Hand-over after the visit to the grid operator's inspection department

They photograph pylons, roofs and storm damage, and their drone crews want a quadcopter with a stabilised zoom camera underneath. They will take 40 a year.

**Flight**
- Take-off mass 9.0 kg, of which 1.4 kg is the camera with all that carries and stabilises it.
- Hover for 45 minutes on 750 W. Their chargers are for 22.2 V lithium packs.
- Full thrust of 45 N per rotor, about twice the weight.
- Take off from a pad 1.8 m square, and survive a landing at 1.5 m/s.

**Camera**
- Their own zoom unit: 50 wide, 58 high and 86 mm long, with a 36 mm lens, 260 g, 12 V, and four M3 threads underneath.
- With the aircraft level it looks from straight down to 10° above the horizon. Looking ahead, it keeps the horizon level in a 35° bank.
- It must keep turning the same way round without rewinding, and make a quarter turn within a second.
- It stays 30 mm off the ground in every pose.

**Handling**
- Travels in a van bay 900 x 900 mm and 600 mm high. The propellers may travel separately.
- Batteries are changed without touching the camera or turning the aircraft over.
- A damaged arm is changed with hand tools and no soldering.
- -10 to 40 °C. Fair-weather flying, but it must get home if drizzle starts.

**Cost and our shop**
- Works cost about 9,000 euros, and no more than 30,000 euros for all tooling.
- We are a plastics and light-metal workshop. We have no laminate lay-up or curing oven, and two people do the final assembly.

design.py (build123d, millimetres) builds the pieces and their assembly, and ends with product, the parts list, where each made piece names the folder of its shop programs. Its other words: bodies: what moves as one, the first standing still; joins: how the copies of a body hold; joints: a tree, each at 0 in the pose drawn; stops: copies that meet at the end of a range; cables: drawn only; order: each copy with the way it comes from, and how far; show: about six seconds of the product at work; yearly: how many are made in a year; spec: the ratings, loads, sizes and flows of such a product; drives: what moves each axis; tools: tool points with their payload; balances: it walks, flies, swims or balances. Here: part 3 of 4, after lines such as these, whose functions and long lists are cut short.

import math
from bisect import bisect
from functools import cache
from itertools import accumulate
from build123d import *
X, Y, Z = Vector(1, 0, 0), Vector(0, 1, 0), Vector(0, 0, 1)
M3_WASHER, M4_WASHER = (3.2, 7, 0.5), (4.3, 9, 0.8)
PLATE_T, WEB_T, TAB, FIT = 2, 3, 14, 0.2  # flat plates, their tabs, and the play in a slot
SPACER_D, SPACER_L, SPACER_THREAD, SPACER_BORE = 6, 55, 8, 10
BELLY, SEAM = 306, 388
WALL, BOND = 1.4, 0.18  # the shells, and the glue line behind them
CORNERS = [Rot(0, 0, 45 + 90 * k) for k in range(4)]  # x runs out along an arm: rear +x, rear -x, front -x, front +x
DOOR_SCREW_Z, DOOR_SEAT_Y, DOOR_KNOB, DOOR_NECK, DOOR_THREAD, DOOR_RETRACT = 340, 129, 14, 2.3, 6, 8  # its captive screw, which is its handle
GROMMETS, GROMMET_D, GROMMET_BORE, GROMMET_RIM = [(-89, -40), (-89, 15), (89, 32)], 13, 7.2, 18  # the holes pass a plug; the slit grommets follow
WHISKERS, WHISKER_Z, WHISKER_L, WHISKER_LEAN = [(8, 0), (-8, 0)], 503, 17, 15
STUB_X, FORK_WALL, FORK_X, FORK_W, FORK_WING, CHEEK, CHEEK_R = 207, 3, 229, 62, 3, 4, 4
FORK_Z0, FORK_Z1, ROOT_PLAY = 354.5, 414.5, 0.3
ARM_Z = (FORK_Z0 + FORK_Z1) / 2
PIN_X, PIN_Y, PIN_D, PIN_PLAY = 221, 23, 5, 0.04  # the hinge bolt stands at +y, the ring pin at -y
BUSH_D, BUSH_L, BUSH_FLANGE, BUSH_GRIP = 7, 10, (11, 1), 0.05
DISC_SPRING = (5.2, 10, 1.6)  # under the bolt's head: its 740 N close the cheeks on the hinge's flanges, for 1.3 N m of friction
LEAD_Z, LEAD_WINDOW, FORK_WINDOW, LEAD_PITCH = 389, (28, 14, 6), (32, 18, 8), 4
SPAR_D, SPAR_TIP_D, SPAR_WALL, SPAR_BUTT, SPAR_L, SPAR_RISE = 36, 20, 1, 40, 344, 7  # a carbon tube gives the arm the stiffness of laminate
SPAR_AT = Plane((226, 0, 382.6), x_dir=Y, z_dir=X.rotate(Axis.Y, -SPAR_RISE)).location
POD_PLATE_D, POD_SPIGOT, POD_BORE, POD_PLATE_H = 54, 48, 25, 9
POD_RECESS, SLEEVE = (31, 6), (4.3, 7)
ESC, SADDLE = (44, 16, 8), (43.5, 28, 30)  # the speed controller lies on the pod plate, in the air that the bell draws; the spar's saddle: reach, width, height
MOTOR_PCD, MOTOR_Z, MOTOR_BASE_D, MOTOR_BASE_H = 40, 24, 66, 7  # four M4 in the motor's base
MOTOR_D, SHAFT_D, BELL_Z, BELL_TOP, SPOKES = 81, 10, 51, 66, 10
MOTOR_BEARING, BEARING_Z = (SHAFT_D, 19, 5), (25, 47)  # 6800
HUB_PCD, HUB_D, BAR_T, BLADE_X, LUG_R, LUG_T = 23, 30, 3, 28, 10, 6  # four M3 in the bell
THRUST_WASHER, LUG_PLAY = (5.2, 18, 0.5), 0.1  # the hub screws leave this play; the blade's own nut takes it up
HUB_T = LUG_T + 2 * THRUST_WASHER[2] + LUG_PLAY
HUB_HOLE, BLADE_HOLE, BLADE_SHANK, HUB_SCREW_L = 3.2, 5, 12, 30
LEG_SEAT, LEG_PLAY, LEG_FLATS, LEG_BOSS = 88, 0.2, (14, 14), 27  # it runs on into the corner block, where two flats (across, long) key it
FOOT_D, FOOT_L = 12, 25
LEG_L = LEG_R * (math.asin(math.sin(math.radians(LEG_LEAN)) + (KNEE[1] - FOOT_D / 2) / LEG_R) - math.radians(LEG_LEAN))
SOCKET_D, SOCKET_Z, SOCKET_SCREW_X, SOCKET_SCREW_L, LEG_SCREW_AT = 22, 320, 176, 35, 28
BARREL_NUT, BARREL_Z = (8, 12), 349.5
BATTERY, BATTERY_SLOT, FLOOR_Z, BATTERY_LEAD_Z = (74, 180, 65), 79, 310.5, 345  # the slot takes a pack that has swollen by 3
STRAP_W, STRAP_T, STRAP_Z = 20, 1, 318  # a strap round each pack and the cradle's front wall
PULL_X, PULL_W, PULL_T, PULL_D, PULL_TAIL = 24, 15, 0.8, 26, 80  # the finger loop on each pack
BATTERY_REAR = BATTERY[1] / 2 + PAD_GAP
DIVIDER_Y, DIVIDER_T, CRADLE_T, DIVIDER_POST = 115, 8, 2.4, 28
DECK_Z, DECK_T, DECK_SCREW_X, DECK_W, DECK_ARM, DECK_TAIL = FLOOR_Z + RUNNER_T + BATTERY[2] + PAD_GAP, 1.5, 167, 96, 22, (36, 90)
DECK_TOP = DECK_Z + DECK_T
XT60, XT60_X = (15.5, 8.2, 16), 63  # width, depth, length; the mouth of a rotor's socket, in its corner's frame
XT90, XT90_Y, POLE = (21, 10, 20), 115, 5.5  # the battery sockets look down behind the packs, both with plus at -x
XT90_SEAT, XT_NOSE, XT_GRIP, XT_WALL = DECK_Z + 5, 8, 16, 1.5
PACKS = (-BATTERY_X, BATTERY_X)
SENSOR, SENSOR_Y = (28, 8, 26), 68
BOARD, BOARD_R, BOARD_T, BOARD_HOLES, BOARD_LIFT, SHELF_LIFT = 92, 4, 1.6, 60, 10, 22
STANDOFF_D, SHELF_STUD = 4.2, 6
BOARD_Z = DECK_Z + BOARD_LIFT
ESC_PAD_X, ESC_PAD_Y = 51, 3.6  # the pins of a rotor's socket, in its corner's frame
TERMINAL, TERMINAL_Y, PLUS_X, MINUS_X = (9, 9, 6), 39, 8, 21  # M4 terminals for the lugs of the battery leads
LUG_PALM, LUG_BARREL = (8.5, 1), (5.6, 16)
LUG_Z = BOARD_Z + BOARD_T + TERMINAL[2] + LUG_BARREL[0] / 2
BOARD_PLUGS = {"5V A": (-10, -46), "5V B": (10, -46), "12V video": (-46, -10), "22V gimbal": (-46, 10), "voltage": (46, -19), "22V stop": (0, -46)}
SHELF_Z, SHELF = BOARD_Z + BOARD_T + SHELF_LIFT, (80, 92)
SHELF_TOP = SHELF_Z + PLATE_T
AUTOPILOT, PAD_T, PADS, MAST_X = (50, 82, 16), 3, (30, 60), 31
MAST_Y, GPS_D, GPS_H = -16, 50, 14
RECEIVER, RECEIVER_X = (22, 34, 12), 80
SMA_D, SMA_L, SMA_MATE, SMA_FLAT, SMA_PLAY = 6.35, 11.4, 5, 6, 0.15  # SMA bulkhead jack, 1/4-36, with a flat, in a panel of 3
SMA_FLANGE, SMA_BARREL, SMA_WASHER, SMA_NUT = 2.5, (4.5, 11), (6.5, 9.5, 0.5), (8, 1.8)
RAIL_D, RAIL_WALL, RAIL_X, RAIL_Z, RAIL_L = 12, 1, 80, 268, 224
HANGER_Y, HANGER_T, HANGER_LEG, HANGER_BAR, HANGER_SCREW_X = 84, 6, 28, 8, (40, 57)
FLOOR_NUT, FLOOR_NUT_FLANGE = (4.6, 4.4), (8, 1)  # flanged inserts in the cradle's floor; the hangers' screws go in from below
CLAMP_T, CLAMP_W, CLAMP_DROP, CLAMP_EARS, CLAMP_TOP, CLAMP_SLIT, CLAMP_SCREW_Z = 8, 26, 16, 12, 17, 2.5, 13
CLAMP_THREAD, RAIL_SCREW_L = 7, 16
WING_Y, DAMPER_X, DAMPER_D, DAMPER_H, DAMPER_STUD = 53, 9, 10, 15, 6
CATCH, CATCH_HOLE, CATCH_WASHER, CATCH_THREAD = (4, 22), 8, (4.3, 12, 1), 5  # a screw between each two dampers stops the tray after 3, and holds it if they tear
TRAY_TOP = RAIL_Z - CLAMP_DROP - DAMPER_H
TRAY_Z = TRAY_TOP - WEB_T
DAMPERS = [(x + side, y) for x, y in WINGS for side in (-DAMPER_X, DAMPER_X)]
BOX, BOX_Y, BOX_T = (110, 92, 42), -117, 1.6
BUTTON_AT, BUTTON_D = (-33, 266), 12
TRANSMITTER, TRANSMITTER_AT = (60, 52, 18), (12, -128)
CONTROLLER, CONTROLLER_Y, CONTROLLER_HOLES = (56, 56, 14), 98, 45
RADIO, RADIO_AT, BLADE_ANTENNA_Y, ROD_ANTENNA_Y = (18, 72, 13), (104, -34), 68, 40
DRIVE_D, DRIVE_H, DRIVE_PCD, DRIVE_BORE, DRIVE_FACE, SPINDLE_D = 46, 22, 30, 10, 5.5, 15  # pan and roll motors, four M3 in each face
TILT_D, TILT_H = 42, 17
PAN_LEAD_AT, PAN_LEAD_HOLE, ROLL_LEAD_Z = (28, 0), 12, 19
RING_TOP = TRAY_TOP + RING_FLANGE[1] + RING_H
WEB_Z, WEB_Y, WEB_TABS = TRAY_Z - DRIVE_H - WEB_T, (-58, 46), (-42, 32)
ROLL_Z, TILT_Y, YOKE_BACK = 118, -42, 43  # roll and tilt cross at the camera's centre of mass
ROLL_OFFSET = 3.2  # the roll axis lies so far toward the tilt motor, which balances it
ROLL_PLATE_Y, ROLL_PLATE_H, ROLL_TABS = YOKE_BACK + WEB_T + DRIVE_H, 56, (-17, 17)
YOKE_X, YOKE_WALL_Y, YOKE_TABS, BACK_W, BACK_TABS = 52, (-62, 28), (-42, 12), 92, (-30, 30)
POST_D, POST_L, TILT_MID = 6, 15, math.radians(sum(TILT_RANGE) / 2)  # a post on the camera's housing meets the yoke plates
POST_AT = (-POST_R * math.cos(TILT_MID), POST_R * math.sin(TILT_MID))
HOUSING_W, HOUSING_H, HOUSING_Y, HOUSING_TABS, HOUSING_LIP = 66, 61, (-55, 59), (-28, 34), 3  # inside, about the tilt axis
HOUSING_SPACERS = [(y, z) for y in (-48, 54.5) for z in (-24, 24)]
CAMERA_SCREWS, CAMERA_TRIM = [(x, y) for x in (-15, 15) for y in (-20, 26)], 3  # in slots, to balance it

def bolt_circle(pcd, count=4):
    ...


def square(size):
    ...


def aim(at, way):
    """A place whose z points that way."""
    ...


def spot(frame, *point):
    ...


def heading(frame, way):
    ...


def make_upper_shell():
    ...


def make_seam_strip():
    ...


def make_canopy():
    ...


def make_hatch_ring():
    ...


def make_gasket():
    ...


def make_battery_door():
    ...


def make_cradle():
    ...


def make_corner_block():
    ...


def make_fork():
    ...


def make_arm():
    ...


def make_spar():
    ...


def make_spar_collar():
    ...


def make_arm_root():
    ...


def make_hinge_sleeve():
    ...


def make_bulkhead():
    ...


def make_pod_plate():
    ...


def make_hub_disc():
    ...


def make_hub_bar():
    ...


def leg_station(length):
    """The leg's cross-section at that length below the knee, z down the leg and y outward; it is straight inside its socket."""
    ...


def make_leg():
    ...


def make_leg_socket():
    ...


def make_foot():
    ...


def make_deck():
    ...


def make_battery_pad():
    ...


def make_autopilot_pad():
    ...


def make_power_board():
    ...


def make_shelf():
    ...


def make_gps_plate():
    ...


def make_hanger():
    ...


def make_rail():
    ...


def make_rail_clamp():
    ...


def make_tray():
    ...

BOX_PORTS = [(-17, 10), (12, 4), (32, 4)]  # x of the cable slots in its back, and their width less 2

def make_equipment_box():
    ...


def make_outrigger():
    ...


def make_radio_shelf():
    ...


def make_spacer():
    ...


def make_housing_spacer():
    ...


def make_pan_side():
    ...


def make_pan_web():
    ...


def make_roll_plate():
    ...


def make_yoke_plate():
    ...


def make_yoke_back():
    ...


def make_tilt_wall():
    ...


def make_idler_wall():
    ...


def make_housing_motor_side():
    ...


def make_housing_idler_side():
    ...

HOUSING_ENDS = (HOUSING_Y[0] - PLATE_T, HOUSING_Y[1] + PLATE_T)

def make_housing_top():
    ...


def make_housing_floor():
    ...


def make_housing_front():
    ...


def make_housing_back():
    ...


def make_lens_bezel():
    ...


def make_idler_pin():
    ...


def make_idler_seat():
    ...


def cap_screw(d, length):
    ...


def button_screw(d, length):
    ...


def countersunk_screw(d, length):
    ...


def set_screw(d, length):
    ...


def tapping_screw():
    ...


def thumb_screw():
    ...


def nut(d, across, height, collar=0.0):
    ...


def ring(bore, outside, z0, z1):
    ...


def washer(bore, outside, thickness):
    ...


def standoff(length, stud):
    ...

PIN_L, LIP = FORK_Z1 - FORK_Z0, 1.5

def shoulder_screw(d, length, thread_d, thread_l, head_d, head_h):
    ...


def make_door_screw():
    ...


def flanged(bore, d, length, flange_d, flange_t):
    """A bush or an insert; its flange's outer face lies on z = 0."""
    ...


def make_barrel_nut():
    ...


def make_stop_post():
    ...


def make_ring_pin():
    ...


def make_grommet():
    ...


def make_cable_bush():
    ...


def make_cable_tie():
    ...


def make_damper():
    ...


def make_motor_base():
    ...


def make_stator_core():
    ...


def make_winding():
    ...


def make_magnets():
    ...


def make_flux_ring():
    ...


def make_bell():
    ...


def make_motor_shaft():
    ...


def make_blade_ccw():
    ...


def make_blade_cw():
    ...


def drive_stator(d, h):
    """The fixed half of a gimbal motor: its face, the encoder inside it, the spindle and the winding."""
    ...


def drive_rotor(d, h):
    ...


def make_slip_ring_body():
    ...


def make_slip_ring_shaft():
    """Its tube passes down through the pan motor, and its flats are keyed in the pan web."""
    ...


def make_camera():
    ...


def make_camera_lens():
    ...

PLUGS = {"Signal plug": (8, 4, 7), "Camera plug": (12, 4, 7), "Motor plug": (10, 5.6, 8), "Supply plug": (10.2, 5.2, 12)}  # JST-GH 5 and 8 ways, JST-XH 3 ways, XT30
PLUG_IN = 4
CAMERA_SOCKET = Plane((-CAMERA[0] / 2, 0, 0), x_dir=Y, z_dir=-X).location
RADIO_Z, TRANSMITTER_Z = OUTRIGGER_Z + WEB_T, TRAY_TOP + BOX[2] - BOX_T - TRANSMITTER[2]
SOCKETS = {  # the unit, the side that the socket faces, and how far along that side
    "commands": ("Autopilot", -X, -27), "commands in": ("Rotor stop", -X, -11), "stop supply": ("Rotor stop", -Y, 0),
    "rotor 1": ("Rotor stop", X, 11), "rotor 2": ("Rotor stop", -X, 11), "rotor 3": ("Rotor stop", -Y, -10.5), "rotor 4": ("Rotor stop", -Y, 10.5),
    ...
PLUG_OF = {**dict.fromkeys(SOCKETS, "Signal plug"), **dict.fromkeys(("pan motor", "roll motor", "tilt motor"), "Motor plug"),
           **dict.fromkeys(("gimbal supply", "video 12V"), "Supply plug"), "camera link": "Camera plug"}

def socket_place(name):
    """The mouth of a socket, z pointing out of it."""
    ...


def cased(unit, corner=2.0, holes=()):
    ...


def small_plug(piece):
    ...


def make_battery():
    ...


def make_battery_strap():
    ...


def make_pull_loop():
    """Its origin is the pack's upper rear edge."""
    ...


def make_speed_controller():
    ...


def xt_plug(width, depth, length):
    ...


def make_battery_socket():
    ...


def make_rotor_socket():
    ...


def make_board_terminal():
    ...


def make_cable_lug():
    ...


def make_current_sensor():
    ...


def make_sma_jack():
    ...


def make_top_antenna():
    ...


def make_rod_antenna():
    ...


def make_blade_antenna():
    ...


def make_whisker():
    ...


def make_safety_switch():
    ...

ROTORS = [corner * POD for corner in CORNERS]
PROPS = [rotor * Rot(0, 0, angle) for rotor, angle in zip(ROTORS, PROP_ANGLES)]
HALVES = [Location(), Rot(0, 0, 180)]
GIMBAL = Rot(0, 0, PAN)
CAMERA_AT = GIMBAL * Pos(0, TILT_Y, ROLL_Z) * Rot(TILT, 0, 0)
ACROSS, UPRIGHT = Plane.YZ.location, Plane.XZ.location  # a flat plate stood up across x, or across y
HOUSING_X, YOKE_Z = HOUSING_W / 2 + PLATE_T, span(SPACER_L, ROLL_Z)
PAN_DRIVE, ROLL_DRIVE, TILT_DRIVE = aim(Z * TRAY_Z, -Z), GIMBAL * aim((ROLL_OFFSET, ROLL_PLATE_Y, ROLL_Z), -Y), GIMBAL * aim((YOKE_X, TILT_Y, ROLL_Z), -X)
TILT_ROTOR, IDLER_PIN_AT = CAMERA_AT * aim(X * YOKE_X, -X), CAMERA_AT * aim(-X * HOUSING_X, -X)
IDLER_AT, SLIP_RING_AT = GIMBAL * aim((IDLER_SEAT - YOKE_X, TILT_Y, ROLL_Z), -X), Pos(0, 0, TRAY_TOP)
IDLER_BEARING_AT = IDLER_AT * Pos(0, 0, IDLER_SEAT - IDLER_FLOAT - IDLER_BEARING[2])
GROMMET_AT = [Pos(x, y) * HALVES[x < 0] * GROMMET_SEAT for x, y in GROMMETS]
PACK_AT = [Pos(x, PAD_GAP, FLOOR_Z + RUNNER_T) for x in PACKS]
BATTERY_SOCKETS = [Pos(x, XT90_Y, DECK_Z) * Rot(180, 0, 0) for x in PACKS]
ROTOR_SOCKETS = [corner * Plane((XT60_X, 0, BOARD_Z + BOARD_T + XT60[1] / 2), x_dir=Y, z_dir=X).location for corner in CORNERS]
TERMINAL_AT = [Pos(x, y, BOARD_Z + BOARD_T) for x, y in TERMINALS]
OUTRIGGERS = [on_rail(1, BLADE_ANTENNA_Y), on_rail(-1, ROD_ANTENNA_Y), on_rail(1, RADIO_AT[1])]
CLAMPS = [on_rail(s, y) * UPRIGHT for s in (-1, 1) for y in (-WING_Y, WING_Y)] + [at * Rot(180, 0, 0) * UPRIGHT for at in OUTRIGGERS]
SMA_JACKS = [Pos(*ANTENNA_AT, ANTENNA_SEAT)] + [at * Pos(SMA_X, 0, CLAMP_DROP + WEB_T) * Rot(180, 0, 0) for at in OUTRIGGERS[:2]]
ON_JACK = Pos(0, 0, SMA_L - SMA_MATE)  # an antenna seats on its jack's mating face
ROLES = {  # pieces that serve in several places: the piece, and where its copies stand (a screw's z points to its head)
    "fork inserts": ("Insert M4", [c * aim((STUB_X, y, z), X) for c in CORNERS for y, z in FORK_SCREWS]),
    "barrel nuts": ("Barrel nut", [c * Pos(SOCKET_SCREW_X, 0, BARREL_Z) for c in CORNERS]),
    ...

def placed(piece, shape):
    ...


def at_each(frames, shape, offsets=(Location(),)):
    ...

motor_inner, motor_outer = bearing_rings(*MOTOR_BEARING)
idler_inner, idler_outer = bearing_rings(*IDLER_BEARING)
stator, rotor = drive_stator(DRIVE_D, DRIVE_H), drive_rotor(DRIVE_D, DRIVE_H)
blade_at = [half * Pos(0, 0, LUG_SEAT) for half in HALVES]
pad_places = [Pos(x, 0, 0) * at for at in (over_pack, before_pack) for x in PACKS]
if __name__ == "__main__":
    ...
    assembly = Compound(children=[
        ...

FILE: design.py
        Location() * make_upper_shell(),  # Upper shell-1
        *at_each([Rot(0, 0, turn) for turn in (-90, 0, 90)], make_seam_strip()),  # Seam strip
        Location() * make_hatch_ring(),  # Hatch ring-1
        Location() * make_gasket(),  # Gasket-1
        Location() * make_canopy(),  # Canopy-1
        *at_each([Pos(x, y, WHISKER_Z) * half for (x, y), half in zip(WHISKERS, HALVES)], make_whisker()),  # Whisker antenna
        Location() * make_battery_door(),  # Battery door-1
        aim((0, DOOR_SEAT_Y, DOOR_SCREW_Z), Y) * make_door_screw(),  # Door screw-1
        aim((0, DIVIDER_Y + 1, DOOR_SCREW_Z), Y) * washer(DOOR_NECK, 6, 0.8),  # Retaining washer-1
        Location() * make_cradle(),  # Cradle-1
        *at_each(GROMMET_AT, make_grommet()),  # Grommet
        *at_each(GROMMET_AT, make_cable_tie(), [Pos(0, 0, WALL + LIP)]),  # Cable tie
        *at_each(CORNERS, make_corner_block()),  # Corner block
        *at_each(CORNERS, make_fork()),  # Fork
        *at_each(CORNERS, make_leg_socket()),  # Leg socket
        *at_each(CORNERS, make_leg()),  # Leg
        *at_each(CORNERS, make_foot(), [leg_station(LEG_L).location]),  # Foot
        *at_each(CORNERS, shoulder_screw(PIN_D, PIN_L, 4, 8, 9, 4), [Pos(PIN_X, PIN_Y, FORK_Z1 + DISC_SPRING[2])]),  # Hinge bolt
        *at_each(CORNERS, washer(*DISC_SPRING), [Pos(PIN_X, PIN_Y, FORK_Z1)]),  # Disc spring
        *at_each(CORNERS, make_ring_pin(), [Pos(PIN_X, -PIN_Y, FORK_Z1)]),  # Ring pin
        *at_each(CORNERS, make_arm()),  # Arm
        *at_each(CORNERS, make_arm_root()),  # Arm root
        *at_each(CORNERS, make_hinge_sleeve(), [Pos(PIN_X, PIN_Y, ARM_Z)]),  # Hinge sleeve
        *at_each(CORNERS, make_spar(), [SPAR_AT]),  # Spar
        *at_each(CORNERS, make_spar_collar()),  # Spar collar
        *at_each(ROTORS, make_bulkhead()),  # Bulkhead
        *at_each(ROTORS, make_pod_plate()),  # Pod plate
        *at_each(ROTORS, make_speed_controller(), [Pos(0, 0, POD_PLATE_H)]),  # Speed controller
        *at_each(ROTORS, make_motor_base()),  # Motor base
        *at_each(ROTORS, make_stator_core()),  # Stator core
        *at_each(ROTORS, make_winding()),  # Winding
        *at_each(ROTORS, motor_outer, [Pos(0, 0, z) for z in BEARING_Z]),  # Motor bearing outer
        *at_each(PROPS, motor_inner, [Pos(0, 0, z) for z in BEARING_Z]),  # Motor bearing inner
        *at_each(PROPS, make_motor_shaft()),  # Motor shaft
        *at_each(PROPS, make_bell()),  # Bell
        *at_each(PROPS, make_flux_ring()),  # Flux ring
        *at_each(PROPS, make_magnets()),  # Magnets
        *at_each(PROPS, make_hub_disc(), [Pos(0, 0, BELL_TOP + k * (HUB_T + BAR_T)) for k in (0, 1)]),  # Hub disc
        *at_each(PROPS, make_hub_bar(), [Pos(0, 0, BELL_TOP + HUB_T + k * (HUB_T + BAR_T)) for k in (0, 1)]),  # Hub bar
        *at_each(PROPS[0::2], make_blade_ccw(), blade_at),  # Blade CCW
        *at_each(PROPS[1::2], make_blade_cw(), blade_at),  # Blade CW
        *at_each(PACK_AT, make_battery()),  # Battery
        *at_each(PACK_AT, make_pull_loop(), [Pos(PULL_X, BATTERY[1] / 2, BATTERY[2])]),  # Pull loop
        *at_each([Pos(x, 0, STRAP_Z) for x in PACKS], make_battery_strap()),  # Battery strap
        *at_each(pad_places, make_battery_pad()),  # Battery pad

        *at_each(BATTERY_SOCKETS, make_battery_socket()),  # Battery socket
        *at_each(BATTERY_SOCKETS, xt_plug(*XT90[:2], XT_GRIP)),  # Battery plug
        Pos(0, 0, DECK_Z) * make_deck(),  # Deck-1
        Pos(0, SENSOR_Y, DECK_TOP) * make_current_sensor(),  # Current sensor-1
        *at_each([Pos(x, y, DECK_Z) for x, y in square(BOARD_HOLES)], ring(3, STANDOFF_D, 0, BOARD_LIFT)),  # Board standoff
        Pos(0, 0, BOARD_Z) * make_power_board(),  # Power board-1
        *at_each(ROTOR_SOCKETS, make_rotor_socket()),  # Rotor socket
        *at_each(ROTOR_SOCKETS, xt_plug(*XT60[:2], XT_GRIP)),  # Rotor plug
        *at_each(TERMINAL_AT, make_board_terminal()),  # Board terminal
        *at_each(TERMINAL_AT, make_cable_lug(), [Pos(0, 0, TERMINAL[2])]),  # Cable lug
        *at_each([Pos(x, y, BOARD_Z + BOARD_T) for x, y in square(BOARD_HOLES)], standoff(SHELF_LIFT, SHELF_STUD)),  # Shelf standoff
        Pos(0, 0, SHELF_Z) * make_shelf(),  # Shelf-1
        *at_each([Pos(s * PADS[0] / 2, t * PADS[1] / 2, SHELF_TOP) for s in (-1, 1) for t in (-1, 1)], make_autopilot_pad()),  # Autopilot pad
        Location() * cased("Autopilot", 5),  # Autopilot-1
        Location() * cased("Rotor stop"),  # Rotor stop-1
        Pos(0, MAST_Y, SHELF_TOP + SPACER_L) * make_gps_plate(),  # GPS plate-1
        Location() * cased("GPS", GPS_D / 2 - 3),  # GPS-1
        Location() * cased("Receiver"),  # Receiver-1
        *at_each(SMA_JACKS, make_sma_jack()),  # SMA jack
        *at_each(SMA_JACKS, washer(*SMA_WASHER), [Pos(0, 0, WEB_T)]),  # SMA washer
        *at_each(SMA_JACKS, nut(SMA_D, *SMA_NUT), [Pos(0, 0, WEB_T + SMA_WASHER[2])]),  # SMA nut
        SMA_JACKS[0] * ON_JACK * make_top_antenna(),  # Top antenna-1
        SMA_JACKS[1] * ON_JACK * make_blade_antenna(),  # Blade antenna-1
        SMA_JACKS[2] * ON_JACK * make_rod_antenna(),  # Rod antenna-1
        *at_each([Pos(0, y + HANGER_T / 2, RAIL_Z) * UPRIGHT for y in (-HANGER_Y, HANGER_Y)], make_hanger()),  # Hanger
        *at_each([Pos(x, 0, RAIL_Z) * UPRIGHT for x in (-RAIL_X, RAIL_X)], make_rail()),  # Rail
        *at_each(CLAMPS, make_rail_clamp()),  # Rail clamp
        *at_each(OUTRIGGERS[:2], make_outrigger(), [Pos(0, 0, CLAMP_DROP)]),  # Outrigger
        OUTRIGGERS[2] * Pos(0, 0, CLAMP_DROP) * make_radio_shelf(),  # Radio shelf-1
        Location() * cased("Radio"),  # Radio-1
        *at_each([Pos(x, y, TRAY_TOP) for x, y in DAMPERS], make_damper()),  # Damper
        Pos(0, 0, TRAY_Z) * make_tray(),  # Tray-1
        Location() * make_equipment_box(),  # Equipment box-1
        Location() * cased("Transmitter"),  # Transmitter-1
        aim((BUTTON_AT[0], BOX_Y - BOX[1] / 2, BUTTON_AT[1]), -Y) * make_safety_switch(),  # Safety switch-1
        aim((BUTTON_AT[0], BOX_Y - BOX[1] / 2 + BOX_T, BUTTON_AT[1]), Y) * nut(BUTTON_D, 14, 2.5),  # Switch nut-1
        Location() * cased("Gimbal controller", 3, square(CONTROLLER_HOLES)),  # Gimbal controller-1
        *at_each([PAN_DRIVE, ROLL_DRIVE], stator),  # Gimbal stator
        *at_each([GIMBAL * PAN_DRIVE, ROLL_DRIVE], rotor),  # Gimbal rotor
        SLIP_RING_AT * make_slip_ring_body(),  # Slip ring body-1
        GIMBAL * SLIP_RING_AT * make_slip_ring_shaft(),  # Slip ring shaft-1
        GIMBAL * Pos(0, 0, WEB_Z) * make_pan_web(),  # Pan web-1
        *at_each([GIMBAL * Pos(x, 0, 0) * ACROSS for x in (-SPACER_L / 2 - PLATE_T, SPACER_L / 2)], make_pan_side()),  # Pan side
        GIMBAL * Pos(0, ROLL_PLATE_Y + WEB_T, ROLL_Z) * UPRIGHT * make_roll_plate(),  # Roll plate-1
        *at_each([GIMBAL * Pos(0, 0, z) for z in (YOKE_Z[0] - PLATE_T, YOKE_Z[1])], make_yoke_plate()),  # Yoke plate
        GIMBAL * Pos(0, YOKE_BACK + WEB_T, ROLL_Z) * UPRIGHT * make_yoke_back(),  # Yoke back-1
        GIMBAL * Pos(YOKE_X, 0, ROLL_Z) * ACROSS * make_tilt_wall(),  # Tilt wall-1
        GIMBAL * Pos(-YOKE_X - WEB_T, 0, ROLL_Z) * ACROSS * make_idler_wall(),  # Idler wall-1
        TILT_DRIVE * drive_stator(TILT_D, TILT_H),  # Tilt stator-1
        TILT_ROTOR * drive_rotor(TILT_D, TILT_H),  # Tilt rotor-1
        IDLER_AT * make_idler_seat(),  # Idler seat-1
        IDLER_BEARING_AT * idler_outer,  # Idler bearing outer-1
        IDLER_BEARING_AT * idler_inner,  # Idler bearing inner-1
        IDLER_PIN_AT * make_idler_pin(),  # Idler pin-1
        IDLER_PIN_AT * make_cable_bush(),  # Cable bush-1
        CAMERA_AT * aim((-HOUSING_X, *POST_AT), -X) * make_stop_post(),  # Stop post-1
        CAMERA_AT * Pos(HOUSING_W / 2, 0, 0) * ACROSS * make_housing_motor_side(),  # Housing motor side-1
        CAMERA_AT * Pos(-HOUSING_X, 0, 0) * ACROSS * make_housing_idler_side(),  # Housing idler side-1
        CAMERA_AT * Pos(0, 0, HOUSING_H / 2) * make_housing_top(),  # Housing top-1
        CAMERA_AT * Pos(0, 0, -HOUSING_H / 2 - PLATE_T) * make_housing_floor(),  # Housing floor-1
        CAMERA_AT * Pos(0, HOUSING_Y[0], 0) * UPRIGHT * make_housing_front(),  # Housing front-1
        CAMERA_AT * Pos(0, HOUSING_ENDS[1], 0) * UPRIGHT * make_housing_back(),  # Housing back-1
        *at_each([CAMERA_AT * aim((-HOUSING_W / 2, y, z), X) for y, z in HOUSING_SPACERS], make_housing_spacer()),  # Housing spacer
        CAMERA_AT * aim(Y * HOUSING_ENDS[0], -Y) * make_lens_bezel(),  # Lens bezel-1
        CAMERA_AT * make_camera(),  # Camera-1
        CAMERA_AT * aim(Y * (HOUSING_Y[0] - 1), -Y) * make_camera_lens(),  # Camera lens-1
        *placed("Spacer", make_spacer()),  # Spacer
        *placed("Signal plug", small_plug("Signal plug")),  # Signal plug
        *placed("Camera plug", small_plug("Camera plug")),  # Camera plug
        *placed("Motor plug", small_plug("Motor plug")),  # Motor plug
        *placed("Supply plug", small_plug("Supply plug")),  # Supply plug
        *placed("Root bush", flanged(PIN_D, BUSH_D + BUSH_GRIP, BUSH_L, *BUSH_FLANGE)),  # Root bush
        *placed("Floor nut", flanged(3, *FLOOR_NUT, *FLOOR_NUT_FLANGE)),  # Floor nut
        *placed("Barrel nut", make_barrel_nut()),  # Barrel nut
        *placed("Thrust washer", washer(*THRUST_WASHER)),  # Thrust washer
        *placed("Catch washer", washer(*CATCH_WASHER)),  # Catch washer
        *placed("Catch screw", shoulder_screw(*CATCH, 3, CATCH_THREAD, 7, 3)),  # Catch screw
        *placed("Insert M4", ring(4, 5, -8, 0)),  # Insert M4
        *placed("Insert M3", ring(3, 4, -6, 0)),  # Insert M3
        *placed("Thumb screw", thumb_screw()),  # Thumb screw
        *placed("Fork screw", countersunk_screw(4, 12)),  # Fork screw
        *placed("Socket screw", button_screw(4, SOCKET_SCREW_L)),  # Socket screw
        *placed("Washer M4", washer(*M4_WASHER)),  # Washer M4
        *placed("Sealing washer", washer(*M3_WASHER)),  # Sealing washer
        *placed("Motor sleeve", washer(*SLEEVE, MOTOR_Z - POD_PLATE_H)),  # Motor sleeve
        *placed("Motor screw", countersunk_screw(4, 30)),  # Motor screw
        *placed("Hub screw", cap_screw(3, HUB_SCREW_L)),  # Hub screw
        *placed("Blade screw", shoulder_screw(BLADE_HOLE, BLADE_SHANK, 4, 8, 9, 4)),  # Blade screw
        *placed("Lock nut", nut(4, 7, 3.2, 1.8)),  # Lock nut
        *placed("Hanger screw", button_screw(3, 12)),  # Hanger screw
        *placed("Set screw", set_screw(3, RAIL_SCREW_L)),  # Set screw
        *placed("Clamp screw", cap_screw(3, 12)),  # Clamp screw
        *placed("Box screw", tapping_screw()),  # Box screw
        *placed("Screw M3x6", button_screw(3, 6)),  # Screw M3x6
        *placed("Screw M3x8", button_screw(3, 8)),  # Screw M3x8
        *placed("Screw M3x10", button_screw(3, 10)),  # Screw M3x10
        *placed("Leg screw", button_screw(3, 6)),  # Leg screw
        *placed("Terminal screw", button_screw(4, 6)),  # Terminal screw
    ])


# ---- Names of copies, and steps of assembly

def copies(piece, *numbers):
    return [f"{piece}-{n}" for n in numbers or [1]]


def share(piece, k, each=1):
    """The copies of a piece that belong to corner k."""
    return copies(piece, *range(k * each + 1, (k + 1) * each + 1))


def members(role, k=None):
    """Names and places of the copies in a role; with k, those of that corner."""
    piece, places = ROLES[role]
    before = sum(len(ROLES[other][1]) for other in list(ROLES)[:list(ROLES).index(role)] if ROLES[other][0] == piece)
    found = [(f"{piece}-{before + i + 1}", at) for i, at in enumerate(places)]
    return found if k is None else found[k * len(found) // 4:(k + 1) * len(found) // 4]


def named(*roles, k=None):
    return [name for role in roles for name, _ in members(role, k)]


def put(names, way=None, travel=40):
    step = {"put": names if isinstance(names, list) else [names]}
    return step if way is None else {**step, "from": [round(v, 6) for v in way], "travel": travel}


def led(names, *moves):
    """A step of several straight moves, from the copies' place outward."""
    return {"put": names, "path": [[round(v, 6) for v in move] for move in moves]}


def fit(role, k=None, travel=15, only=slice(None)):
    """Steps that bring the copies of a role in along their own axes."""
    ways = {}
    for name, at in members(role, k)[only]:
        ways.setdefault(tuple(round(v, 6) for v in heading(at, Z)), []).append(name)
    return [put(names, way, travel) for way, names in ways.items()]


def aside(group, steps, way, travel):
    return [{"group": group, "steps": steps}, put(f"@{group}", way, travel)]


def plugs(*names):
    return [step for name in names for step in fit(f"plug {name}", travel=6)]


def motor_fixed(k):
    return share("Motor base", k) + share("Stator core", k) + share("Winding", k) + share("Motor bearing outer", k, 2)


def motor_turning(k):
    return share("Bell", k) + share("Motor shaft", k) + share("Flux ring", k) + share("Magnets", k) + share("Motor bearing inner", k, 2)


def blades(k):
    return share(("Blade CCW", "Blade CW")[k % 2], k // 2, 2)


def corner_steps(k):
    out = heading(CORNERS[k], X)
    return aside(f"corner {k + 1}", [put(share("Corner block", k)), *fit("fork inserts", k), put(named("barrel nuts", k=k), heading(CORNERS[k], Y), 35), *fit("deck inserts", k),
                                     put(share("Fork", k), out), *fit("fork", k, 40)], Z, 100)


def leg_steps(k):
    down, foot = (heading(CORNERS[k], leg_station(length).z_dir) for length in (0, LEG_L))
    return [put(share("Leg socket", k), -Z, 60), *fit("socket washers", k), *fit("socket", k, SOCKET_SCREW_L + 5),
            put(share("Leg", k), down, LEG_SEAT + 10), *fit("leg", k), put(share("Foot", k), foot, FOOT_L + 5)]


def arm_steps(k):
    out, up, along = heading(CORNERS[k], X), heading(ROTORS[k], Z), heading(CORNERS[k] * SPAR_AT, Z)
    low_bushes, high_bushes = fit("bushes", k)
    spar = [put(share("Arm root", k)), low_bushes, put(share("Hinge sleeve", k), Z, 50), high_bushes, put(share("Spar", k), along, SPAR_BUTT + 5), put(share("Spar collar", k), along, 90)]
    arm = [put(share("Arm", k)), put(share("Bulkhead", k), up, 50), *aside(f"spar {k + 1}", spar, -along, SPAR_L + 10), put(share("Pod plate", k), -up, 15), *fit("sleeves", k, 45),
           put(share("Speed controller", k), up, 45), put(motor_fixed(k) + motor_turning(k), up), *fit("motor", k, 35)]
    return [*aside(f"arm {k + 1}", arm, out, 40), put(share("Disc spring", k), Z, 10), put(share("Hinge bolt", k), Z, 75), *fit("hinge nuts", k), put(share("Ring pin", k), Z, 80),
            led(share("Rotor plug", k), out * (XT_NOSE + 2), Z * 17, heading(CORNERS[k], Y) * 30 * (-1) ** k, out * -14, Z * 55)]


def propeller_steps(k):
    up, (low_disc, high_disc), (low_bar, high_bar), washers = heading(ROTORS[k], Z), share("Hub disc", k, 2), share("Hub bar", k, 2), named("thrust washers", k=k)
    hub = [put(low_bar), *fit("blade", k, 25), put(high_disc, up, 10), put(washers[:2], up, 20), put(blades(k), up, 20), put(washers[2:], up, 15), put(high_bar, up, 15), *fit("blade nuts", k)]
    return [put(low_disc, up, 25), *aside(f"propeller {k + 1}", hub, up, 25), *fit("hub", k, 35)]


def jack_steps(n, travel=15):
    out = heading(SMA_JACKS[n - 1], Z)
    return [put(f"SMA jack-{n}", -out, travel), put(f"SMA washer-{n}", out, 12), put(f"SMA nut-{n}", out, 12)]


def gimbal_steps():
    """The three frames are glued first; every motor, the bearing and the camera go in afterwards, as they do when changed."""
    right, back, ahead, over = heading(GIMBAL, X), heading(GIMBAL, Y), heading(CAMERA_AT, -Y), heading(CAMERA_AT, Z)
    housing = [
        put("Housing motor side-1"), *(put(f"Housing {plate}-1", -right, 20) for plate in ("floor", "top", "front", "back")),
        put(copies("Housing spacer", 1, 2, 3, 4), -right, 80), *fit("housing", only=slice(4)), put("Lens bezel-1", ahead, 15),
        put(["Tilt stator-1", "Tilt rotor-1"], right), *fit("tilt rotor"), led(["Camera-1", "Camera lens-1"], ahead * -4.8, right * -80), *fit("camera"), *plugs("camera"),
        *aside("idler side", [put("Housing idler side-1"), put("Idler pin-1", -right), *fit("idler pin"), put("Stop post-1", -right), *fit("stop post")], -right, 20), *fit("housing", only=slice(4, 8)),
        put("Idler seat-1", -right, 20), put(["Idler bearing outer-1", "Idler bearing inner-1"], -right, 10), put("Cable bush-1", -right, 20)]
    yoke = [
        put("Yoke plate-1"), put(["Yoke back-1", "Tilt wall-1", "Idler wall-1"], Z, 20), put(named("yoke spacers"), Z, 70), *fit("yoke", only=slice(6)),
        put("Yoke plate-2", Z), *fit("yoke", only=slice(6, 12)), put(["Gimbal stator-2", "Gimbal rotor-2"], back), *fit("roll rotor")]
    return [
        put("Pan side-1"), put(["Pan web-1", "Roll plate-1"], right, 20), put(named("pan spacers"), right, 70), *fit("pan sides", only=slice(4)),
        put("Pan side-2", right, 20), *fit("pan sides", only=slice(4, 8)),
        put(["Gimbal stator-1", "Gimbal rotor-1"], Z), *fit("pan rotor"),
        *aside("yoke", yoke, -back, 180), *fit("roll stator"), *aside("camera", housing, -back, 130), *fit("tilt stator"), *fit("idler seat"),
        *aside("tray", [put("Tray-1"), put("Gimbal controller-1", Z), *fit("controller"), *plugs(*(name for name in SOCKETS if SOCKETS[name][0] == "Gimbal controller")),
                        *aside("box", [put("Equipment box-1"), put("Safety switch-1", -Y, 25), put("Switch nut-1", Y, 25), put("Transmitter-1", -Z, 45),
                                       *plugs("video 12V", "video in")], Z, 50), *fit("box")], Z, 20),
        put(["Slip ring body-1", "Slip ring shaft-1"], Z, 45), *fit("slip ring")]


RACK_STEPS = [
    put("Hanger-1"), put(copies("Rail", 1, 2), Y, 40), put(copies("Rail clamp", 1, 3), Y, 180), put(copies("Rail clamp", 6, 7), Y, 160), put(copies("Rail clamp", 2, 4), Y, 80),
    put("Rail clamp-5", Y, 60), put("Hanger-2", Y, 40), *fit("rail"), *fit("clamp"), put(copies("Damper", *range(1, 9)), -Z, 10),
    put(["Outrigger-1", "Outrigger-2", "Radio shelf-1"], Z), *fit("outrigger"), put("Radio-1", Z), *plugs("radio"),
    *jack_steps(2), *jack_steps(3), put(["Blade antenna-1", "Rod antenna-1"], -Z, 15)]
DECK_STEPS = [put("Deck-1"), put(copies("Board standoff", 1, 2, 3, 4), -Z, 15), put(copies("Battery pad", 1, 2), -Z, 15)]
BOARD_STEPS = [put("Power board-1"), put(copies("Rotor socket", 1, 2, 3, 4), Z, 10), put(copies("Board terminal", 1, 2, 3, 4), Z, 10)]
HATCH_STEPS = [  # every board and unit goes into the closed body through the hatch or the door, and is wired by plugs and lugs alone
    led(["Receiver-1"], Z * 2, X * -25, Z * 80), put(copies("Battery socket", 1, 2), -Z, 90), *fit("battery sockets"), put("Current sensor-1", Z, 80),
    *aside("board", BOARD_STEPS, Z, 70), put(copies("Shelf standoff", 1, 2, 3, 4), Z, 15), put(copies("Cable lug", 1, 2, 3, 4), Z, 70), *fit("lugs"),
    *aside("shelf", [put("Shelf-1"), put(named("mast"), Z), *fit("mast foot"), put(copies("Autopilot pad", 1, 2, 3, 4), Z), put("Autopilot-1", Z, 70), put("Rotor stop-1", Z)], Z, 40), *fit("shelf"),
    *(led(named(f"plug {name}"), way * 8, Z * 60) for name, (unit, way, _) in SOCKETS.items() if unit in ("Autopilot", "Rotor stop")), led(named("plug receiver"), Y * -8, X * -22, Z * 80),
    put("GPS plate-1", Z), *fit("mast head"), put("GPS-1", Z), *plugs("GPS"), put("Top antenna-1", Z, 15)]
CRADLE_STEPS = [put("Cradle-1"), *fit("door insert"), *fit("divider inserts"), *fit("shelf inserts"), *fit("floor nuts"), put(copies("Battery pad", 3, 4), Z)]
TOP_STEPS = [put("Upper shell-1"), *aside("hatch", [put("Hatch ring-1"), *fit("canopy inserts")], -Z, 70), put("Gasket-1", Z, 20), *jack_steps(1, 25)]
BATTERY_STEPS = [
    *(step for n in (1, 2) for step in aside(f"pack {n}", [put(f"Battery-{n}"), put(f"Pull loop-{n}", Z)], Y, 260)), {"put": copies("Battery strap", 1, 2), "in_place": "tied"},
    put(copies("Battery plug", 1, 2), -Z, 90), *aside("door", [put("Battery door-1"), put("Door screw-1", Y, 25), {"put": ["Retaining washer-1"], "in_place": "opened"}], Y, 70)]
ORDER = [
    put("Lower shell-1"), *aside("cradle", CRADLE_STEPS, Z, 100), *(step for k in range(4) for step in corner_steps(k)), put(copies("Seam strip", 1, 2, 3), Z, 30),
    *aside("deck", DECK_STEPS, Z, 60), *fit("deck"), *aside("top", TOP_STEPS, Z, 70), *aside("rack", RACK_STEPS, -Z, 30), *fit("hanger"),
    *HATCH_STEPS, *(step for k in range(4) for step in leg_steps(k)), *(step for k in range(4) for step in arm_steps(k)),
    put(copies("Grommet", 1, 2, 3), -Z, 10), {"put": copies("Cable tie", 1, 2, 3), "in_place": "tied"},
    *aside("gimbal", gimbal_steps(), -Z, 50), *fit("damper"), *fit("catch washers"), *fit("catch", travel=35), *BATTERY_STEPS,
    *aside("canopy", [put("Canopy-1"), put(copies("Whisker antenna", 1, 2), Z, 10)], Z, 80), *fit("canopy washers"), *fit("canopy"), *(step for k in range(4) for step in propeller_steps(k))]


# ---- Harness

def lead(d, colour, *points):
    """A cable through (body, point, direction), or through (point, direction) on the frame."""
    return {"d": d, "finish": f"{colour} rubber", "through": [[p[0] if len(p) == 3 else "frame", list(Vector(p[-2])), list(Vector(p[-1]).normalized())] for p in points]}


def within(frame, body, *points):
    return [(body, spot(frame, *at), heading(frame, way)) for at, way in points]


def leaves(socket):
    at = socket_place(socket)
    return spot(at, 0, 0, PLUGS[PLUG_OF[socket]][2] - PLUG_IN), heading(at, Z)


def enters(socket):
    at, way = leaves(socket)
    return at, -way


def board_plug(name, way):
    return Vector(*BOARD_PLUGS[name], BOARD_Z + BOARD_T + 3) - way * 6, way


def power_leads():
    """From each pack to its plug, and from each socket to its two lugs; the plus leads pass the current sensor."""
    top, lug = DECK_Z + XT90[2], TERMINAL_Y + LUG_BARREL[1]
    for s, pack in zip((-1, 1), PACKS):
        for x, colour in ((pack - POLE, "red"), (pack + POLE, "black")):
            yield lead(5, colour, ((x, BATTERY_REAR, BATTERY_LEAD_Z), Y), ((x, XT90_Y, DECK_Z - XT_GRIP), Z))
        yield lead(5, "red", ((pack - POLE, XT90_Y, top), Z), ((pack - POLE - s * 12, XT90_Y - 15, top + 18), (-s * 0.7, -0.7, 0)), ((s * PLUS_X, SENSOR_Y + 3, LUG_Z + 1), (0, -1, -0.15)), ((s * PLUS_X, lug, LUG_Z), -Y))
        yield lead(5, "black", ((pack + POLE, XT90_Y, top), Z), ((pack + POLE - s * 3, XT90_Y - 17, top + 15), (-s * 0.3, -1, -0.1)), ((s * MINUS_X, lug, LUG_Z), -Y))


FOLD_SLACK = [(14, -8), (48, 9), (82, -9), (116, 8), (150, -7), (184, 6), (240, 0), (SPAR_L - 14, -3.5)]  # along the spar, and up: the waves that the folding arm draws out


def rotor_leads(k):
    """Supply and command run inside the spar to the speed controller; three short phase leads loop up to the motor."""
    corner, arm, pads = CORNERS[k], f"arm {k + 1}", POD_PLATE_H + ESC[2] - 1.7

    def outward(y):
        return [*within(corner, "frame", ((135, y, LEAD_Z + 16), X), ((STUB_X - 8, y, LEAD_Z), X)), *within(corner * SPAR_AT, arm, *(((y, up, along), Z) for along, up in FOLD_SLACK)),
                *within(ROTORS[k], arm, ((-ESC[0] / 2, y, pads), X))]
    for y, colour in ((-ESC_PAD_Y, "red"), (ESC_PAD_Y, "black")):
        yield lead(3.4, colour, *within(ROTOR_SOCKETS[k], "frame", ((y, 0, XT_GRIP), Z)), *outward(y))
    yield lead(2, "white", leaves(f"rotor {k + 1}"), *within(corner, "frame", ((76, 0, 418), (1, 0, -0.4))), *outward(0))
    for y in (-LEAD_PITCH, 0, LEAD_PITCH):
        r, out = MOTOR_BASE_D / 2, MOTOR_Z + MOTOR_BASE_H - 1.3
        yield lead(2.4, "black", *within(ROTORS[k], arm, ((ESC[0] / 2, y, pads), X), ((r, y, pads), X), ((r + (out - pads) / 2, y, (out + pads) / 2), Z), ((r, y, out), -X)))


def belly_lead(d, start, grommet, shift, *beyond):
    x, y = GROMMETS[grommet]
    return lead(d, "black", start, ((x, y + shift, DECK_Z - 20), -Z), ((x, y + shift, BELLY - 1), -Z), *beyond)


def under_ring(x, side):
    """Out of the slip ring's tube, and back under the pan web."""
    z = WEB_Z - 12 + side
    return within(GIMBAL, "pan arm", ((x, side, WEB_Z - 2), -Z), ((x, 12, z), Y), ((x, 62, z), Y))


def over_ring(d, socket, at, *between):
    return lead(d, "black", ((*at, RING_TOP), Z), *between, enters(socket))


def gimbal_lead(x, side, *beyond):
    """From the slip ring, down behind the pan arm, and forward through the roll motor's spindle."""
    return lead(2.5, "black", *under_ring(x, side),
                *within(GIMBAL, "pan arm", ((x + ROLL_OFFSET, 99 + side, 160), -Z), ((x + ROLL_OFFSET, 97 + side, 138), (0, -0.2, -1)), ((x + ROLL_OFFSET, ROLL_PLATE_Y + 8, ROLL_Z - side), -Y)),
                *within(GIMBAL, "yoke", ((x + ROLL_OFFSET, YOKE_BACK + 1.5, ROLL_Z - side), -Y), *beyond))


def jack_tail(n):
    return spot(SMA_JACKS[n], 0, 0, -SMA_FLANGE - SMA_BARREL[1]), heading(SMA_JACKS[n], Z)


def signal_leads():
    for name in ("5V A", "5V B"):
        yield lead(2.5, "red", board_plug(name, -Y), ((BOARD_PLUGS[name][0], -62, 411), Z), enters(name))
    yield lead(2, "red", board_plug("22V stop", -Y), ((0, -62, 411), Z), enters("stop supply"))
    yield lead(2, "white", leaves("commands"), ((-36, -27, 434.6), Z), enters("commands in"))
    yield lead(2, "white", leaves("position"), ((0, 53, 437), Z), ((0, 36, 449), (0, -1, 0.2)), ((0, 14, 470), Z), enters("GPS"))
    yield lead(2, "black", leaves("current"), ((-12, SENSOR_Y, DECK_TOP + SENSOR[2]), -Z))
    yield lead(2, "black", leaves("sticks"), ((55, -16, 414), (1, -1, -1)), ((71, -35, 397), (1, 0, -0.7)), enters("receiver"))
    yield lead(2, "white", board_plug("voltage", X), ((60, -21, 408), Z), ((48, -26, 427), (-1, 0, 0.1)), enters("voltage"))
    yield lead(2, "black", ((RECEIVER_X, 8, DECK_TOP + RECEIVER[2]), Z), ((78, 36, 406), Y), ((64, 88, 402), (-0.4, 1, 0)), jack_tail(0))
    for x, y in WHISKERS:  # long enough to lay the canopy aside
        yield lead(1.2, "black", ((RECEIVER_X - 4, x / 2, DECK_TOP + RECEIVER[2]), Z), ((56, 24 + x / 2, 432), (-0.5, 0.3, 1)), ((20 + x, 24, 452), (-1, -0.3, 0.5)), ((x, 11, 478), Z),
                   ((x, y + 4, 493), (0, -0.7, 1)), ((x, y, WHISKER_Z - 3), Z))
    yield belly_lead(2.5, leaves("telemetry"), 2, 0, ((95, 23, 295), (0.5, -0.8, -0.1)), enters("radio"))
    yield lead(2, "black", ((RADIO_AT[0] + 5, RADIO_AT[1] + RADIO[1] / 2, RADIO_Z + RADIO[2] / 2), Y), ((118, 50, 309), (0.1, 1, 0.3)), jack_tail(1))
    yield belly_lead(4, board_plug("22V gimbal", -X), 1, -1.2, ((-104, 17, 289), (-1, 0.2, -0.4)), ((-133, 35, 268), (-0.3, 0.7, -0.7)), ((-122, 80, 246), (0.7, 0.7, -0.2)), enters("gimbal supply"))
    yield belly_lead(2, leaves("gimbal"), 1, 2.2, ((-103, 20.5, 289), (-1, 0.2, -0.4)), ((-130, 37, 268), (-0.3, 0.7, -0.7)), ((-119.5, 77.5, 246), (0.7, 0.7, -0.2)), enters("gimbal in"))
    yield belly_lead(4, board_plug("12V video", -X), 0, 1.2, ((-103, -40, 292), (-1, -0.1, 0)), ((-122, -54, 283), (-0.1, -0.7, -0.7)), ((-111, -66, 262), (0.7, -0.2, -0.7)), ((-90, -67, 254), X),
                     ((-45, -54, 260), (1, 0.2, 0.2)), ((-14, -73, 266), -Y), enters("video 12V"))
    yield belly_lead(2, leaves("safety"), 0, -2.2, ((-103, -43.5, 292), (-1, -0.1, 0)), ((-119, -56, 284), (-0.1, -0.7, -0.7)), ((-110, -69, 263), (0.7, -0.2, -0.7)), ((-90, -70.5, 255), X),
                     ((-45, -58, 260), (1, 0.2, 0.2)), ((-20, -73, 264), -Y), ((BUTTON_AT[0], BOX_Y - BOX[1] / 2 + 20, BUTTON_AT[1]), -Y))
    rear, mid = TRANSMITTER_AT[1] + TRANSMITTER[1] / 2, TRANSMITTER_Z + TRANSMITTER[2] / 2
    yield lead(2, "black", ((BOX_PORTS[2][0], rear, mid), Y), ((BOX_PORTS[2][0], -66, mid), Y), ((-12, -30, 292), (-1, 0.8, 0.2)), ((-55, 36, 298), (-1, 0.5, 0)), ((-96, 41, 301), (-1, 0, 0.2)), ((-112, 40, 309), -X), jack_tail(2))
    yield lead(2, "black", ((0, -6, RING_TOP), Z), ((2, -20, RING_TOP + 11), -Y), ((BOX_PORTS[1][0], -68, mid), -Y), enters("video in"))
    for name, x in (("roll motor", -5), ("tilt motor", -1.5)):
        yield over_ring(3, name, (x, 5), ((x, 19, RING_TOP + 12), Y))
    for n, name in enumerate(("roll encoder", "tilt encoder", "camera link")):
        end = leaves(name)[0]
        yield over_ring(2, name, (2 + 2.5 * n, 3 - 2.5 * n), ((10 + 3 * n, 16, RING_TOP + 12), (0.6, 1, 0)), ((44 + 3 * n, end.Y - 16, 250), (0.1, 1, -0.4)))
    for name, side, between in (("pan motor", -1.5, ()), ("pan encoder", 1.5, (((41, 66, 245), -Y),))):
        x, y = PAN_LEAD_AT[0] + 2, PAN_LEAD_AT[1] - side
        yield lead(2.5, "black", leaves(name), *between, ((x + side, y + 12, 248), -Y), ((x, y, TRAY_TOP), -Z), ((DRIVE_D / 2, y, TRAY_Z - DRIVE_FACE + 1.5), -X))
    for side in (-1.3, 1.3):  # roll and tilt motors each have a phase lead and an encoder lead
        z = ROLL_Z - side
        yield lead(2.5, "black", *under_ring(-3, side), *within(GIMBAL, "pan arm", ((side - 2, 90, 165), -Z), *(((side + ROLL_OFFSET, ROLL_PLATE_Y + y, ROLL_Z + ROLL_LEAD_Z), -Y) for y in (6, 0))))
        yield gimbal_lead(2.2, side, ((14, 36, z), X), ((38, 36, z), X), ((YOKE_X - 3, 24, z), -Y), ((YOKE_X - 3, TILT_Y + TILT_D / 2, z), -Y))
    video = gimbal_lead(-0.5, 0, ((-7, 36, ROLL_Z), -X), ((-36, 36, ROLL_Z), -X), ((-55, 31.5, ROLL_Z), -X), ((-65, 21, ROLL_Z), -Y), ((-65, TILT_Y + 9, ROLL_Z), -Y), ((-56, TILT_Y, ROLL_Z), X))
    video["through"] += lead(2.5, "black", *within(CAMERA_AT * CAMERA_SOCKET, "camera", ((0, 0, PLUGS["Camera plug"][2] - PLUG_IN), -Z)))["through"]
    yield video


# ---- The product

CARBON, NYLON, ANODISED, BRIGHT = "#2c2d30 plastic", "#26272a plastic", "black anodised", "aluminium"
MOTOR = "brushless outrunner motor 81 x 42, 36 slots, 42 poles, 170 rpm/V, 22 V 800 W"
DRIVE, TILT_MOTOR = (f"brushless gimbal motor {d} x {h} with hollow spindle, two bearings and magnetic encoder, 22 V 15 W, 1.5 A peak" for d, h in ((DRIVE_D, DRIVE_H), (TILT_D, TILT_H)))
SLIP_RING, ZOOM = "capsule slip ring 22 x 40, 24 ways, 2 A", "30x zoom block camera with inertial sensor, 12 V 4 W"
MADE = {
    ("PC", CARBON): ["Lower shell", "Upper shell", "Arm"],
    ("PC", "#232428 plastic"): ["Canopy"],
    ("PA12", NYLON): ["Seam strip", "Hatch ring", "Cradle", "Corner block", "Bulkhead", "Spar collar"],
    ("PA12", CARBON): ["Battery door", "Leg socket", "Arm root"],
    ("PA12", "#5a5b62 plastic"): ["Equipment box"],
    ("phenolic laminate", CARBON): ["Shelf", "GPS plate", "Tray", "Outrigger", "Radio shelf", "Pan web", "Roll plate", "Yoke plate", "Yoke back", "Tilt wall",
                                    "Idler wall", "Housing motor side", "Housing idler side", "Housing top", "Housing floor", "Housing front", "Housing back"],
    ("aluminium 6061-T6", ANODISED): ["Fork", "Pod plate", "Hanger", "Rail", "Rail clamp", "Lens bezel"],
    ("aluminium 7075-T6", "#2c2d30 anodised"): ["Hub bar", "Leg", "Pan side"],
    ("aluminium 6061-T6", BRIGHT): ["Hub disc", "Spacer", "Housing spacer", "Idler pin", "Idler seat", "Hinge sleeve"],
    ("aluminium 5052-H32", BRIGHT): ["Deck"],
    ("rubber EPDM", "black rubber"): ["Foot"],
    ("foam", "dark grey foam"): ["Battery pad", "Autopilot pad"],
    ("FR4", "green plastic"): ["Power board"]}

def bought(name, finish, grams, material=None, threads=()):
    return {"bought": name, "finish": finish, "grams": grams, **({"material": material} if material else {}), **({"threads": list(threads)} if threads else {})}


def thread(male, d, z0, z1, at=(0, 0), pitch=None):
    return {"male": male, "d": d, "pitch": pitch or {3: 0.5, 4: 0.7}[d], "from": [*at, z0], "to": [*at, z1]}


def tapped(d, places, z0, z1):
    return [thread(False, d, z0, z1, at) for at in places]


# Screws are stainless, the dark ones with a black oxide; all without a lock nut have a nylon locking patch, as liquid locker cracks polycarbonate. The names leave this out
SMA_PITCH = 0.706
SMA_SOCKET = [thread(False, SMA_D, 0, SMA_MATE, pitch=SMA_PITCH)]
BOUGHT = {
    "Motor base": bought(MOTOR, ANODISED, 42, "aluminium", tapped(4, bolt_circle(MOTOR_PCD), MOTOR_Z, MOTOR_Z + MOTOR_BASE_H)),
    "Stator core": bought(MOTOR, "#8fae55 paint", 62, "steel"), "Winding": bought(MOTOR, "copper", 48, "copper"),
    "Motor bearing outer": bought(MOTOR, "steel", 4, "steel"), "Motor bearing inner": bought(MOTOR, "steel", 2, "steel"),
    "Motor shaft": bought(MOTOR, "steel", 16, "steel"), "Flux ring": bought(MOTOR, "blackened steel", 28, "steel"), "Magnets": bought(MOTOR, "nickel", 20, "steel"),
    "Bell": bought(MOTOR, BRIGHT, 27, "aluminium", tapped(3, bolt_circle(HUB_PCD), BELL_TOP, BELL_TOP - 11)),
    "Blade CCW": bought("folding carbon propeller blade 28 x 9.2 inch with bushed root, anticlockwise", "#3a3a3e plastic", 32),
    "Blade CW": bought("folding carbon propeller blade 28 x 9.2 inch with bushed root, clockwise", "#3a3a3e plastic", 32),
    "Hinge bolt": bought("shoulder screw 5 x 60, M4, hardened stainless", "stainless steel", 11, "stainless steel 420", [thread(True, 4, -PIN_L, -PIN_L - 8)]),
    "Blade screw": bought("shoulder screw 5 x 12, M4, hardened stainless", "stainless steel", 4, "stainless steel 420", [thread(True, 4, -BLADE_SHANK, -BLADE_SHANK - 8)]),
    "Catch screw": bought("shoulder screw 4 x 22, M3, stainless", "stainless steel", 3, "stainless steel 304", [thread(True, 3, -CATCH[1], -CATCH[1] - CATCH_THREAD)]),
    "Catch washer": bought("large washer ISO 7093 M4, stainless", "stainless steel", 0.8, "stainless steel 304"),
    "Thrust washer": bought("PTFE thrust washer 5.2 x 18 x 0.5", "white plastic", 0.25, "PTFE"),
    "Disc spring": bought("three nested disc springs DIN 2093 A10, 1.75 free, 740 N at 1.6", "stainless steel", 0.7, "stainless spring steel 301"),
    "Root bush": bought("flanged bronze bush 5 x 7 x 10", "bronze", 1.9, "phosphor bronze"),
    "Spar": bought("tapered carbon fibre tube 36 to 20 x 344, wall 1, roll-wrapped, 100 GPa", CARBON, 47),
    "Barrel nut": bought("barrel nut M4, 8 x 12, stainless", "stainless steel", 4, "stainless steel 304", [thread(False, 4, -BARREL_NUT[0] / 2, BARREL_NUT[0] / 2)]),
    "Floor nut": bought("flanged heat-set insert M3 x 4.4, knurled, stainless", "stainless steel", 0.6, "stainless steel 304", [thread(False, 3, 0, -FLOOR_NUT[1])]),
    "Stop post": bought("round standoff M3, 6 x 15", BRIGHT, 0.9, "aluminium", [thread(False, 3, 0, POST_L)]),
    "Door screw": bought("captive knurled thumb screw M3x20, stainless with aluminium knob", ANODISED, 4, "stainless steel 304",
                         [thread(True, 3, DIVIDER_Y + 1 - DOOR_SEAT_Y, DIVIDER_Y - DOOR_THREAD - DOOR_SEAT_Y)]),
    "Retaining washer": bought("split nylon retaining washer for a captive M3 screw", "white plastic", 0.05, "PA6"),
    "Battery strap": bought("hook-and-loop battery strap 20 x 600", "black fabric", 9, "fabric"), "Pull loop": bought("self-adhesive webbing pull loop 15 wide", "red fabric", 2, "fabric"),
    "Ring pin": bought("ball detent pin 5 x 60 with pull ring, hardened stainless", "stainless steel", 12, "stainless steel 420"),
    "Thumb screw": bought("knurled thumb screw M3x12 with nylon locking patch", ANODISED, 2, "aluminium", [thread(True, 3, 0, -12)]),
    "Gasket": bought("self-adhesive EPDM foam tape 5 x 3", "black rubber", 1.4, "foam"),
    "Grommet": bought("slit rubber grommet for a 13 mm hole", "black rubber", 0.7, "rubber EPDM"),
    "Cable tie": bought("cable tie 2.5 mm", "black plastic", 0.1, "PA6"), "Cable bush": bought("flanged nylon cable bush 4 x 5 x 16", "black plastic", 0.2, "PA6"),
    "Damper": bought("silicone vibration mount 10 x 15, 2 N/mm, M3 male and female", "#c9c9c9 plastic", 2, threads=[thread(False, 3, 0, 6), thread(True, 3, DAMPER_H, DAMPER_H + DAMPER_STUD)]),
    "Battery": bought("lithium polymer battery 6S 22.2 V 16 Ah 15C, 180 x 74 x 65, with protection board and thermistor", "#27407a plastic", 1800),
    "Battery socket": bought("XT90 panel connector, 90 A, male", "yellow plastic", 9), "Battery plug": bought("XT90-S anti-spark connector, 90 A, female", "yellow plastic", 8),
    "Current sensor": bought("Hall current sensor 200 A, 5 V", "black plastic", 10),
    "Speed controller": bought("brushless speed controller 6S 45 A, varnished, with capacitor, heat sink and thermal adhesive pad", "#8a1d1d paint", 16),
    "Rotor socket": bought("XT60 board connector, 60 A, female", "yellow plastic", 4), "Rotor plug": bought("XT60 connector, 60 A, male", "yellow plastic", 3.5),
    "Board terminal": bought("solder terminal M4, 85 A, tinned brass", "nickel", 3.5, "brass", [thread(False, 4, TERMINAL[2], 0.4)]),
    "Cable lug": bought("crimp ring lug M4, 10 AWG, tinned copper", "nickel", 1.3, "copper"),
    "Signal plug": bought("JST-GH keyed connector, 5 ways, 1 A", "white plastic", 0.3), "Camera plug": bought("JST-GH keyed connector, 8 ways, 1 A", "white plastic", 0.4),
    "Motor plug": bought("JST-XH keyed connector, 3 ways, 3 A", "white plastic", 0.4), "Supply plug": bought("XT30 keyed connector, 15 A", "yellow plastic", 1),
    "Motor sleeve": bought("aluminium spacer 7 x 4.3 x 15", BRIGHT, 1, "aluminium"),
    "Shelf standoff": bought("hexagon standoff M3 x 22, male and female", BRIGHT, 1.5, "aluminium", [thread(True, 3, 0, -SHELF_STUD), thread(False, 3, SHELF_LIFT, SHELF_LIFT - 6.5)]),
    "Autopilot": bought("autopilot with gyroscopes, accelerometers and barometer, 5 V 2.5 W", "black plastic", 38),
    "GPS": bought("satellite receiver with compass, 5 V 0.5 W", "black plastic", 32), "Receiver": bought("2.4 GHz control receiver, 5 V 0.5 W", "black plastic", 12),
    "Rotor stop": bought("433 MHz radio cut-off for four command leads, closed at rest, with built-in antenna and covered hand button, 22 V 0.5 W", "#8a1d1d plastic", 20),
    "Radio": bought("915 MHz telemetry radio, 5 V 1 W", "#d8d8d8 plastic", 22), "Transmitter": bought("5.8 GHz video transmitter, 12 V 5 W", ANODISED, 60, "aluminium"),
    "SMA jack": bought("SMA bulkhead crimp jack, 1/4-36", "brass", 3.5, "brass", [thread(True, SMA_D, 0, SMA_L, pitch=SMA_PITCH)]),
    "SMA nut": bought("SMA panel nut, 1/4-36", "brass", 0.4, "brass", [thread(False, SMA_D, 0, SMA_NUT[1], pitch=SMA_PITCH)]), "SMA washer": bought("SMA toothed lock washer", "brass", 0.1, "phosphor bronze"),
    "Whisker antenna": bought("2.4 GHz whisker antenna with push-in rubber foot", "black rubber", 0.5, "rubber EPDM"),
    "Top antenna": bought("2.4 GHz rod antenna, SMA", "black plastic", 12, threads=SMA_SOCKET), "Rod antenna": bought("5.8 GHz rod antenna, SMA", "black plastic", 8, threads=SMA_SOCKET),
    "Blade antenna": bought("915 MHz blade antenna, SMA", "black plastic", 14, threads=SMA_SOCKET),
    "Safety switch": bought("push button switch 12 mm, 24 V 2 A", "#e4e4e4 paint", 7, threads=[thread(True, BUTTON_D, 0, -12, pitch=0.75)]),
    "Switch nut": bought("panel nut M12x0.75", "nickel", 1, "brass", [thread(False, BUTTON_D, 0, 2.5, pitch=0.75)]),
    "Gimbal controller": bought("three-axis brushless gimbal controller with 12 V camera output, 11 to 26 V 2 W", ANODISED, 35, threads=tapped(3, [(x, CONTROLLER_Y + y) for x, y in square(CONTROLLER_HOLES)], TRAY_TOP, TRAY_TOP + 7)),
    "Gimbal stator": bought(DRIVE, ANODISED, 62, threads=tapped(3, bolt_circle(DRIVE_PCD), 0, DRIVE_FACE)),
    "Gimbal rotor": bought(DRIVE, ANODISED, 45, threads=tapped(3, bolt_circle(DRIVE_PCD), DRIVE_H, DRIVE_H - DRIVE_FACE)),
    "Tilt stator": bought(TILT_MOTOR, ANODISED, 45, threads=tapped(3, bolt_circle(DRIVE_PCD), 0, DRIVE_FACE)),
    "Tilt rotor": bought(TILT_MOTOR, ANODISED, 33, threads=tapped(3, bolt_circle(DRIVE_PCD), TILT_H, TILT_H - DRIVE_FACE)),
    "Slip ring body": bought(SLIP_RING, "black plastic", 12), "Slip ring shaft": bought(SLIP_RING, "black plastic", 5),
    "Camera": bought(ZOOM, "#303034 paint", 250, threads=tapped(3, CAMERA_SCREWS, -HOUSING_H / 2, 6 - HOUSING_H / 2)), "Camera lens": bought(ZOOM, "#1b2029 plastic", 10, "glass"),
    "Idler bearing outer": {"bought": "BEARING 688"}, "Idler bearing inner": {"bought": "BEARING 688"},
    "Insert M4": {"bought": "INSERT M4x8"}, "Insert M3": {"bought": "INSERT M3x6"}, "Board standoff": {"bought": "STANDOFF M3x10"}, "Sealing washer": {"bought": "NYLON M3"},
    **{piece: {"bought": name, "finish": "stainless steel"} for piece, name in {
        "Fork screw": "ISO10642 M4x12", "Socket screw": "ISO7380 M4x35", "Washer M4": "ISO7089 M4", "Leg screw": "ISO7380 M3x6", "Terminal screw": "ISO7380 M4x6",
        "Lock nut": "ISO10511 M4", "Hanger screw": "ISO7380 M3x12", "Set screw": "ISO4026 M3x16", "Clamp screw": "ISO4762 M3x12",
        "Box screw": "TAPPING 2.9x9.5", "Hub screw": "ISO4762 M3x30"}.items()},
    **{piece: {"bought": name, "finish": "blackened steel"} for piece, name in {
        "Motor screw": "ISO10642 M4x30", "Screw M3x6": "ISO7380 M3x6", "Screw M3x8": "ISO7380 M3x8", "Screw M3x10": "ISO7380 M3x10"}.items()}}


def joined(how, host, guests):
    return [[guest, host, how] for guest in guests]
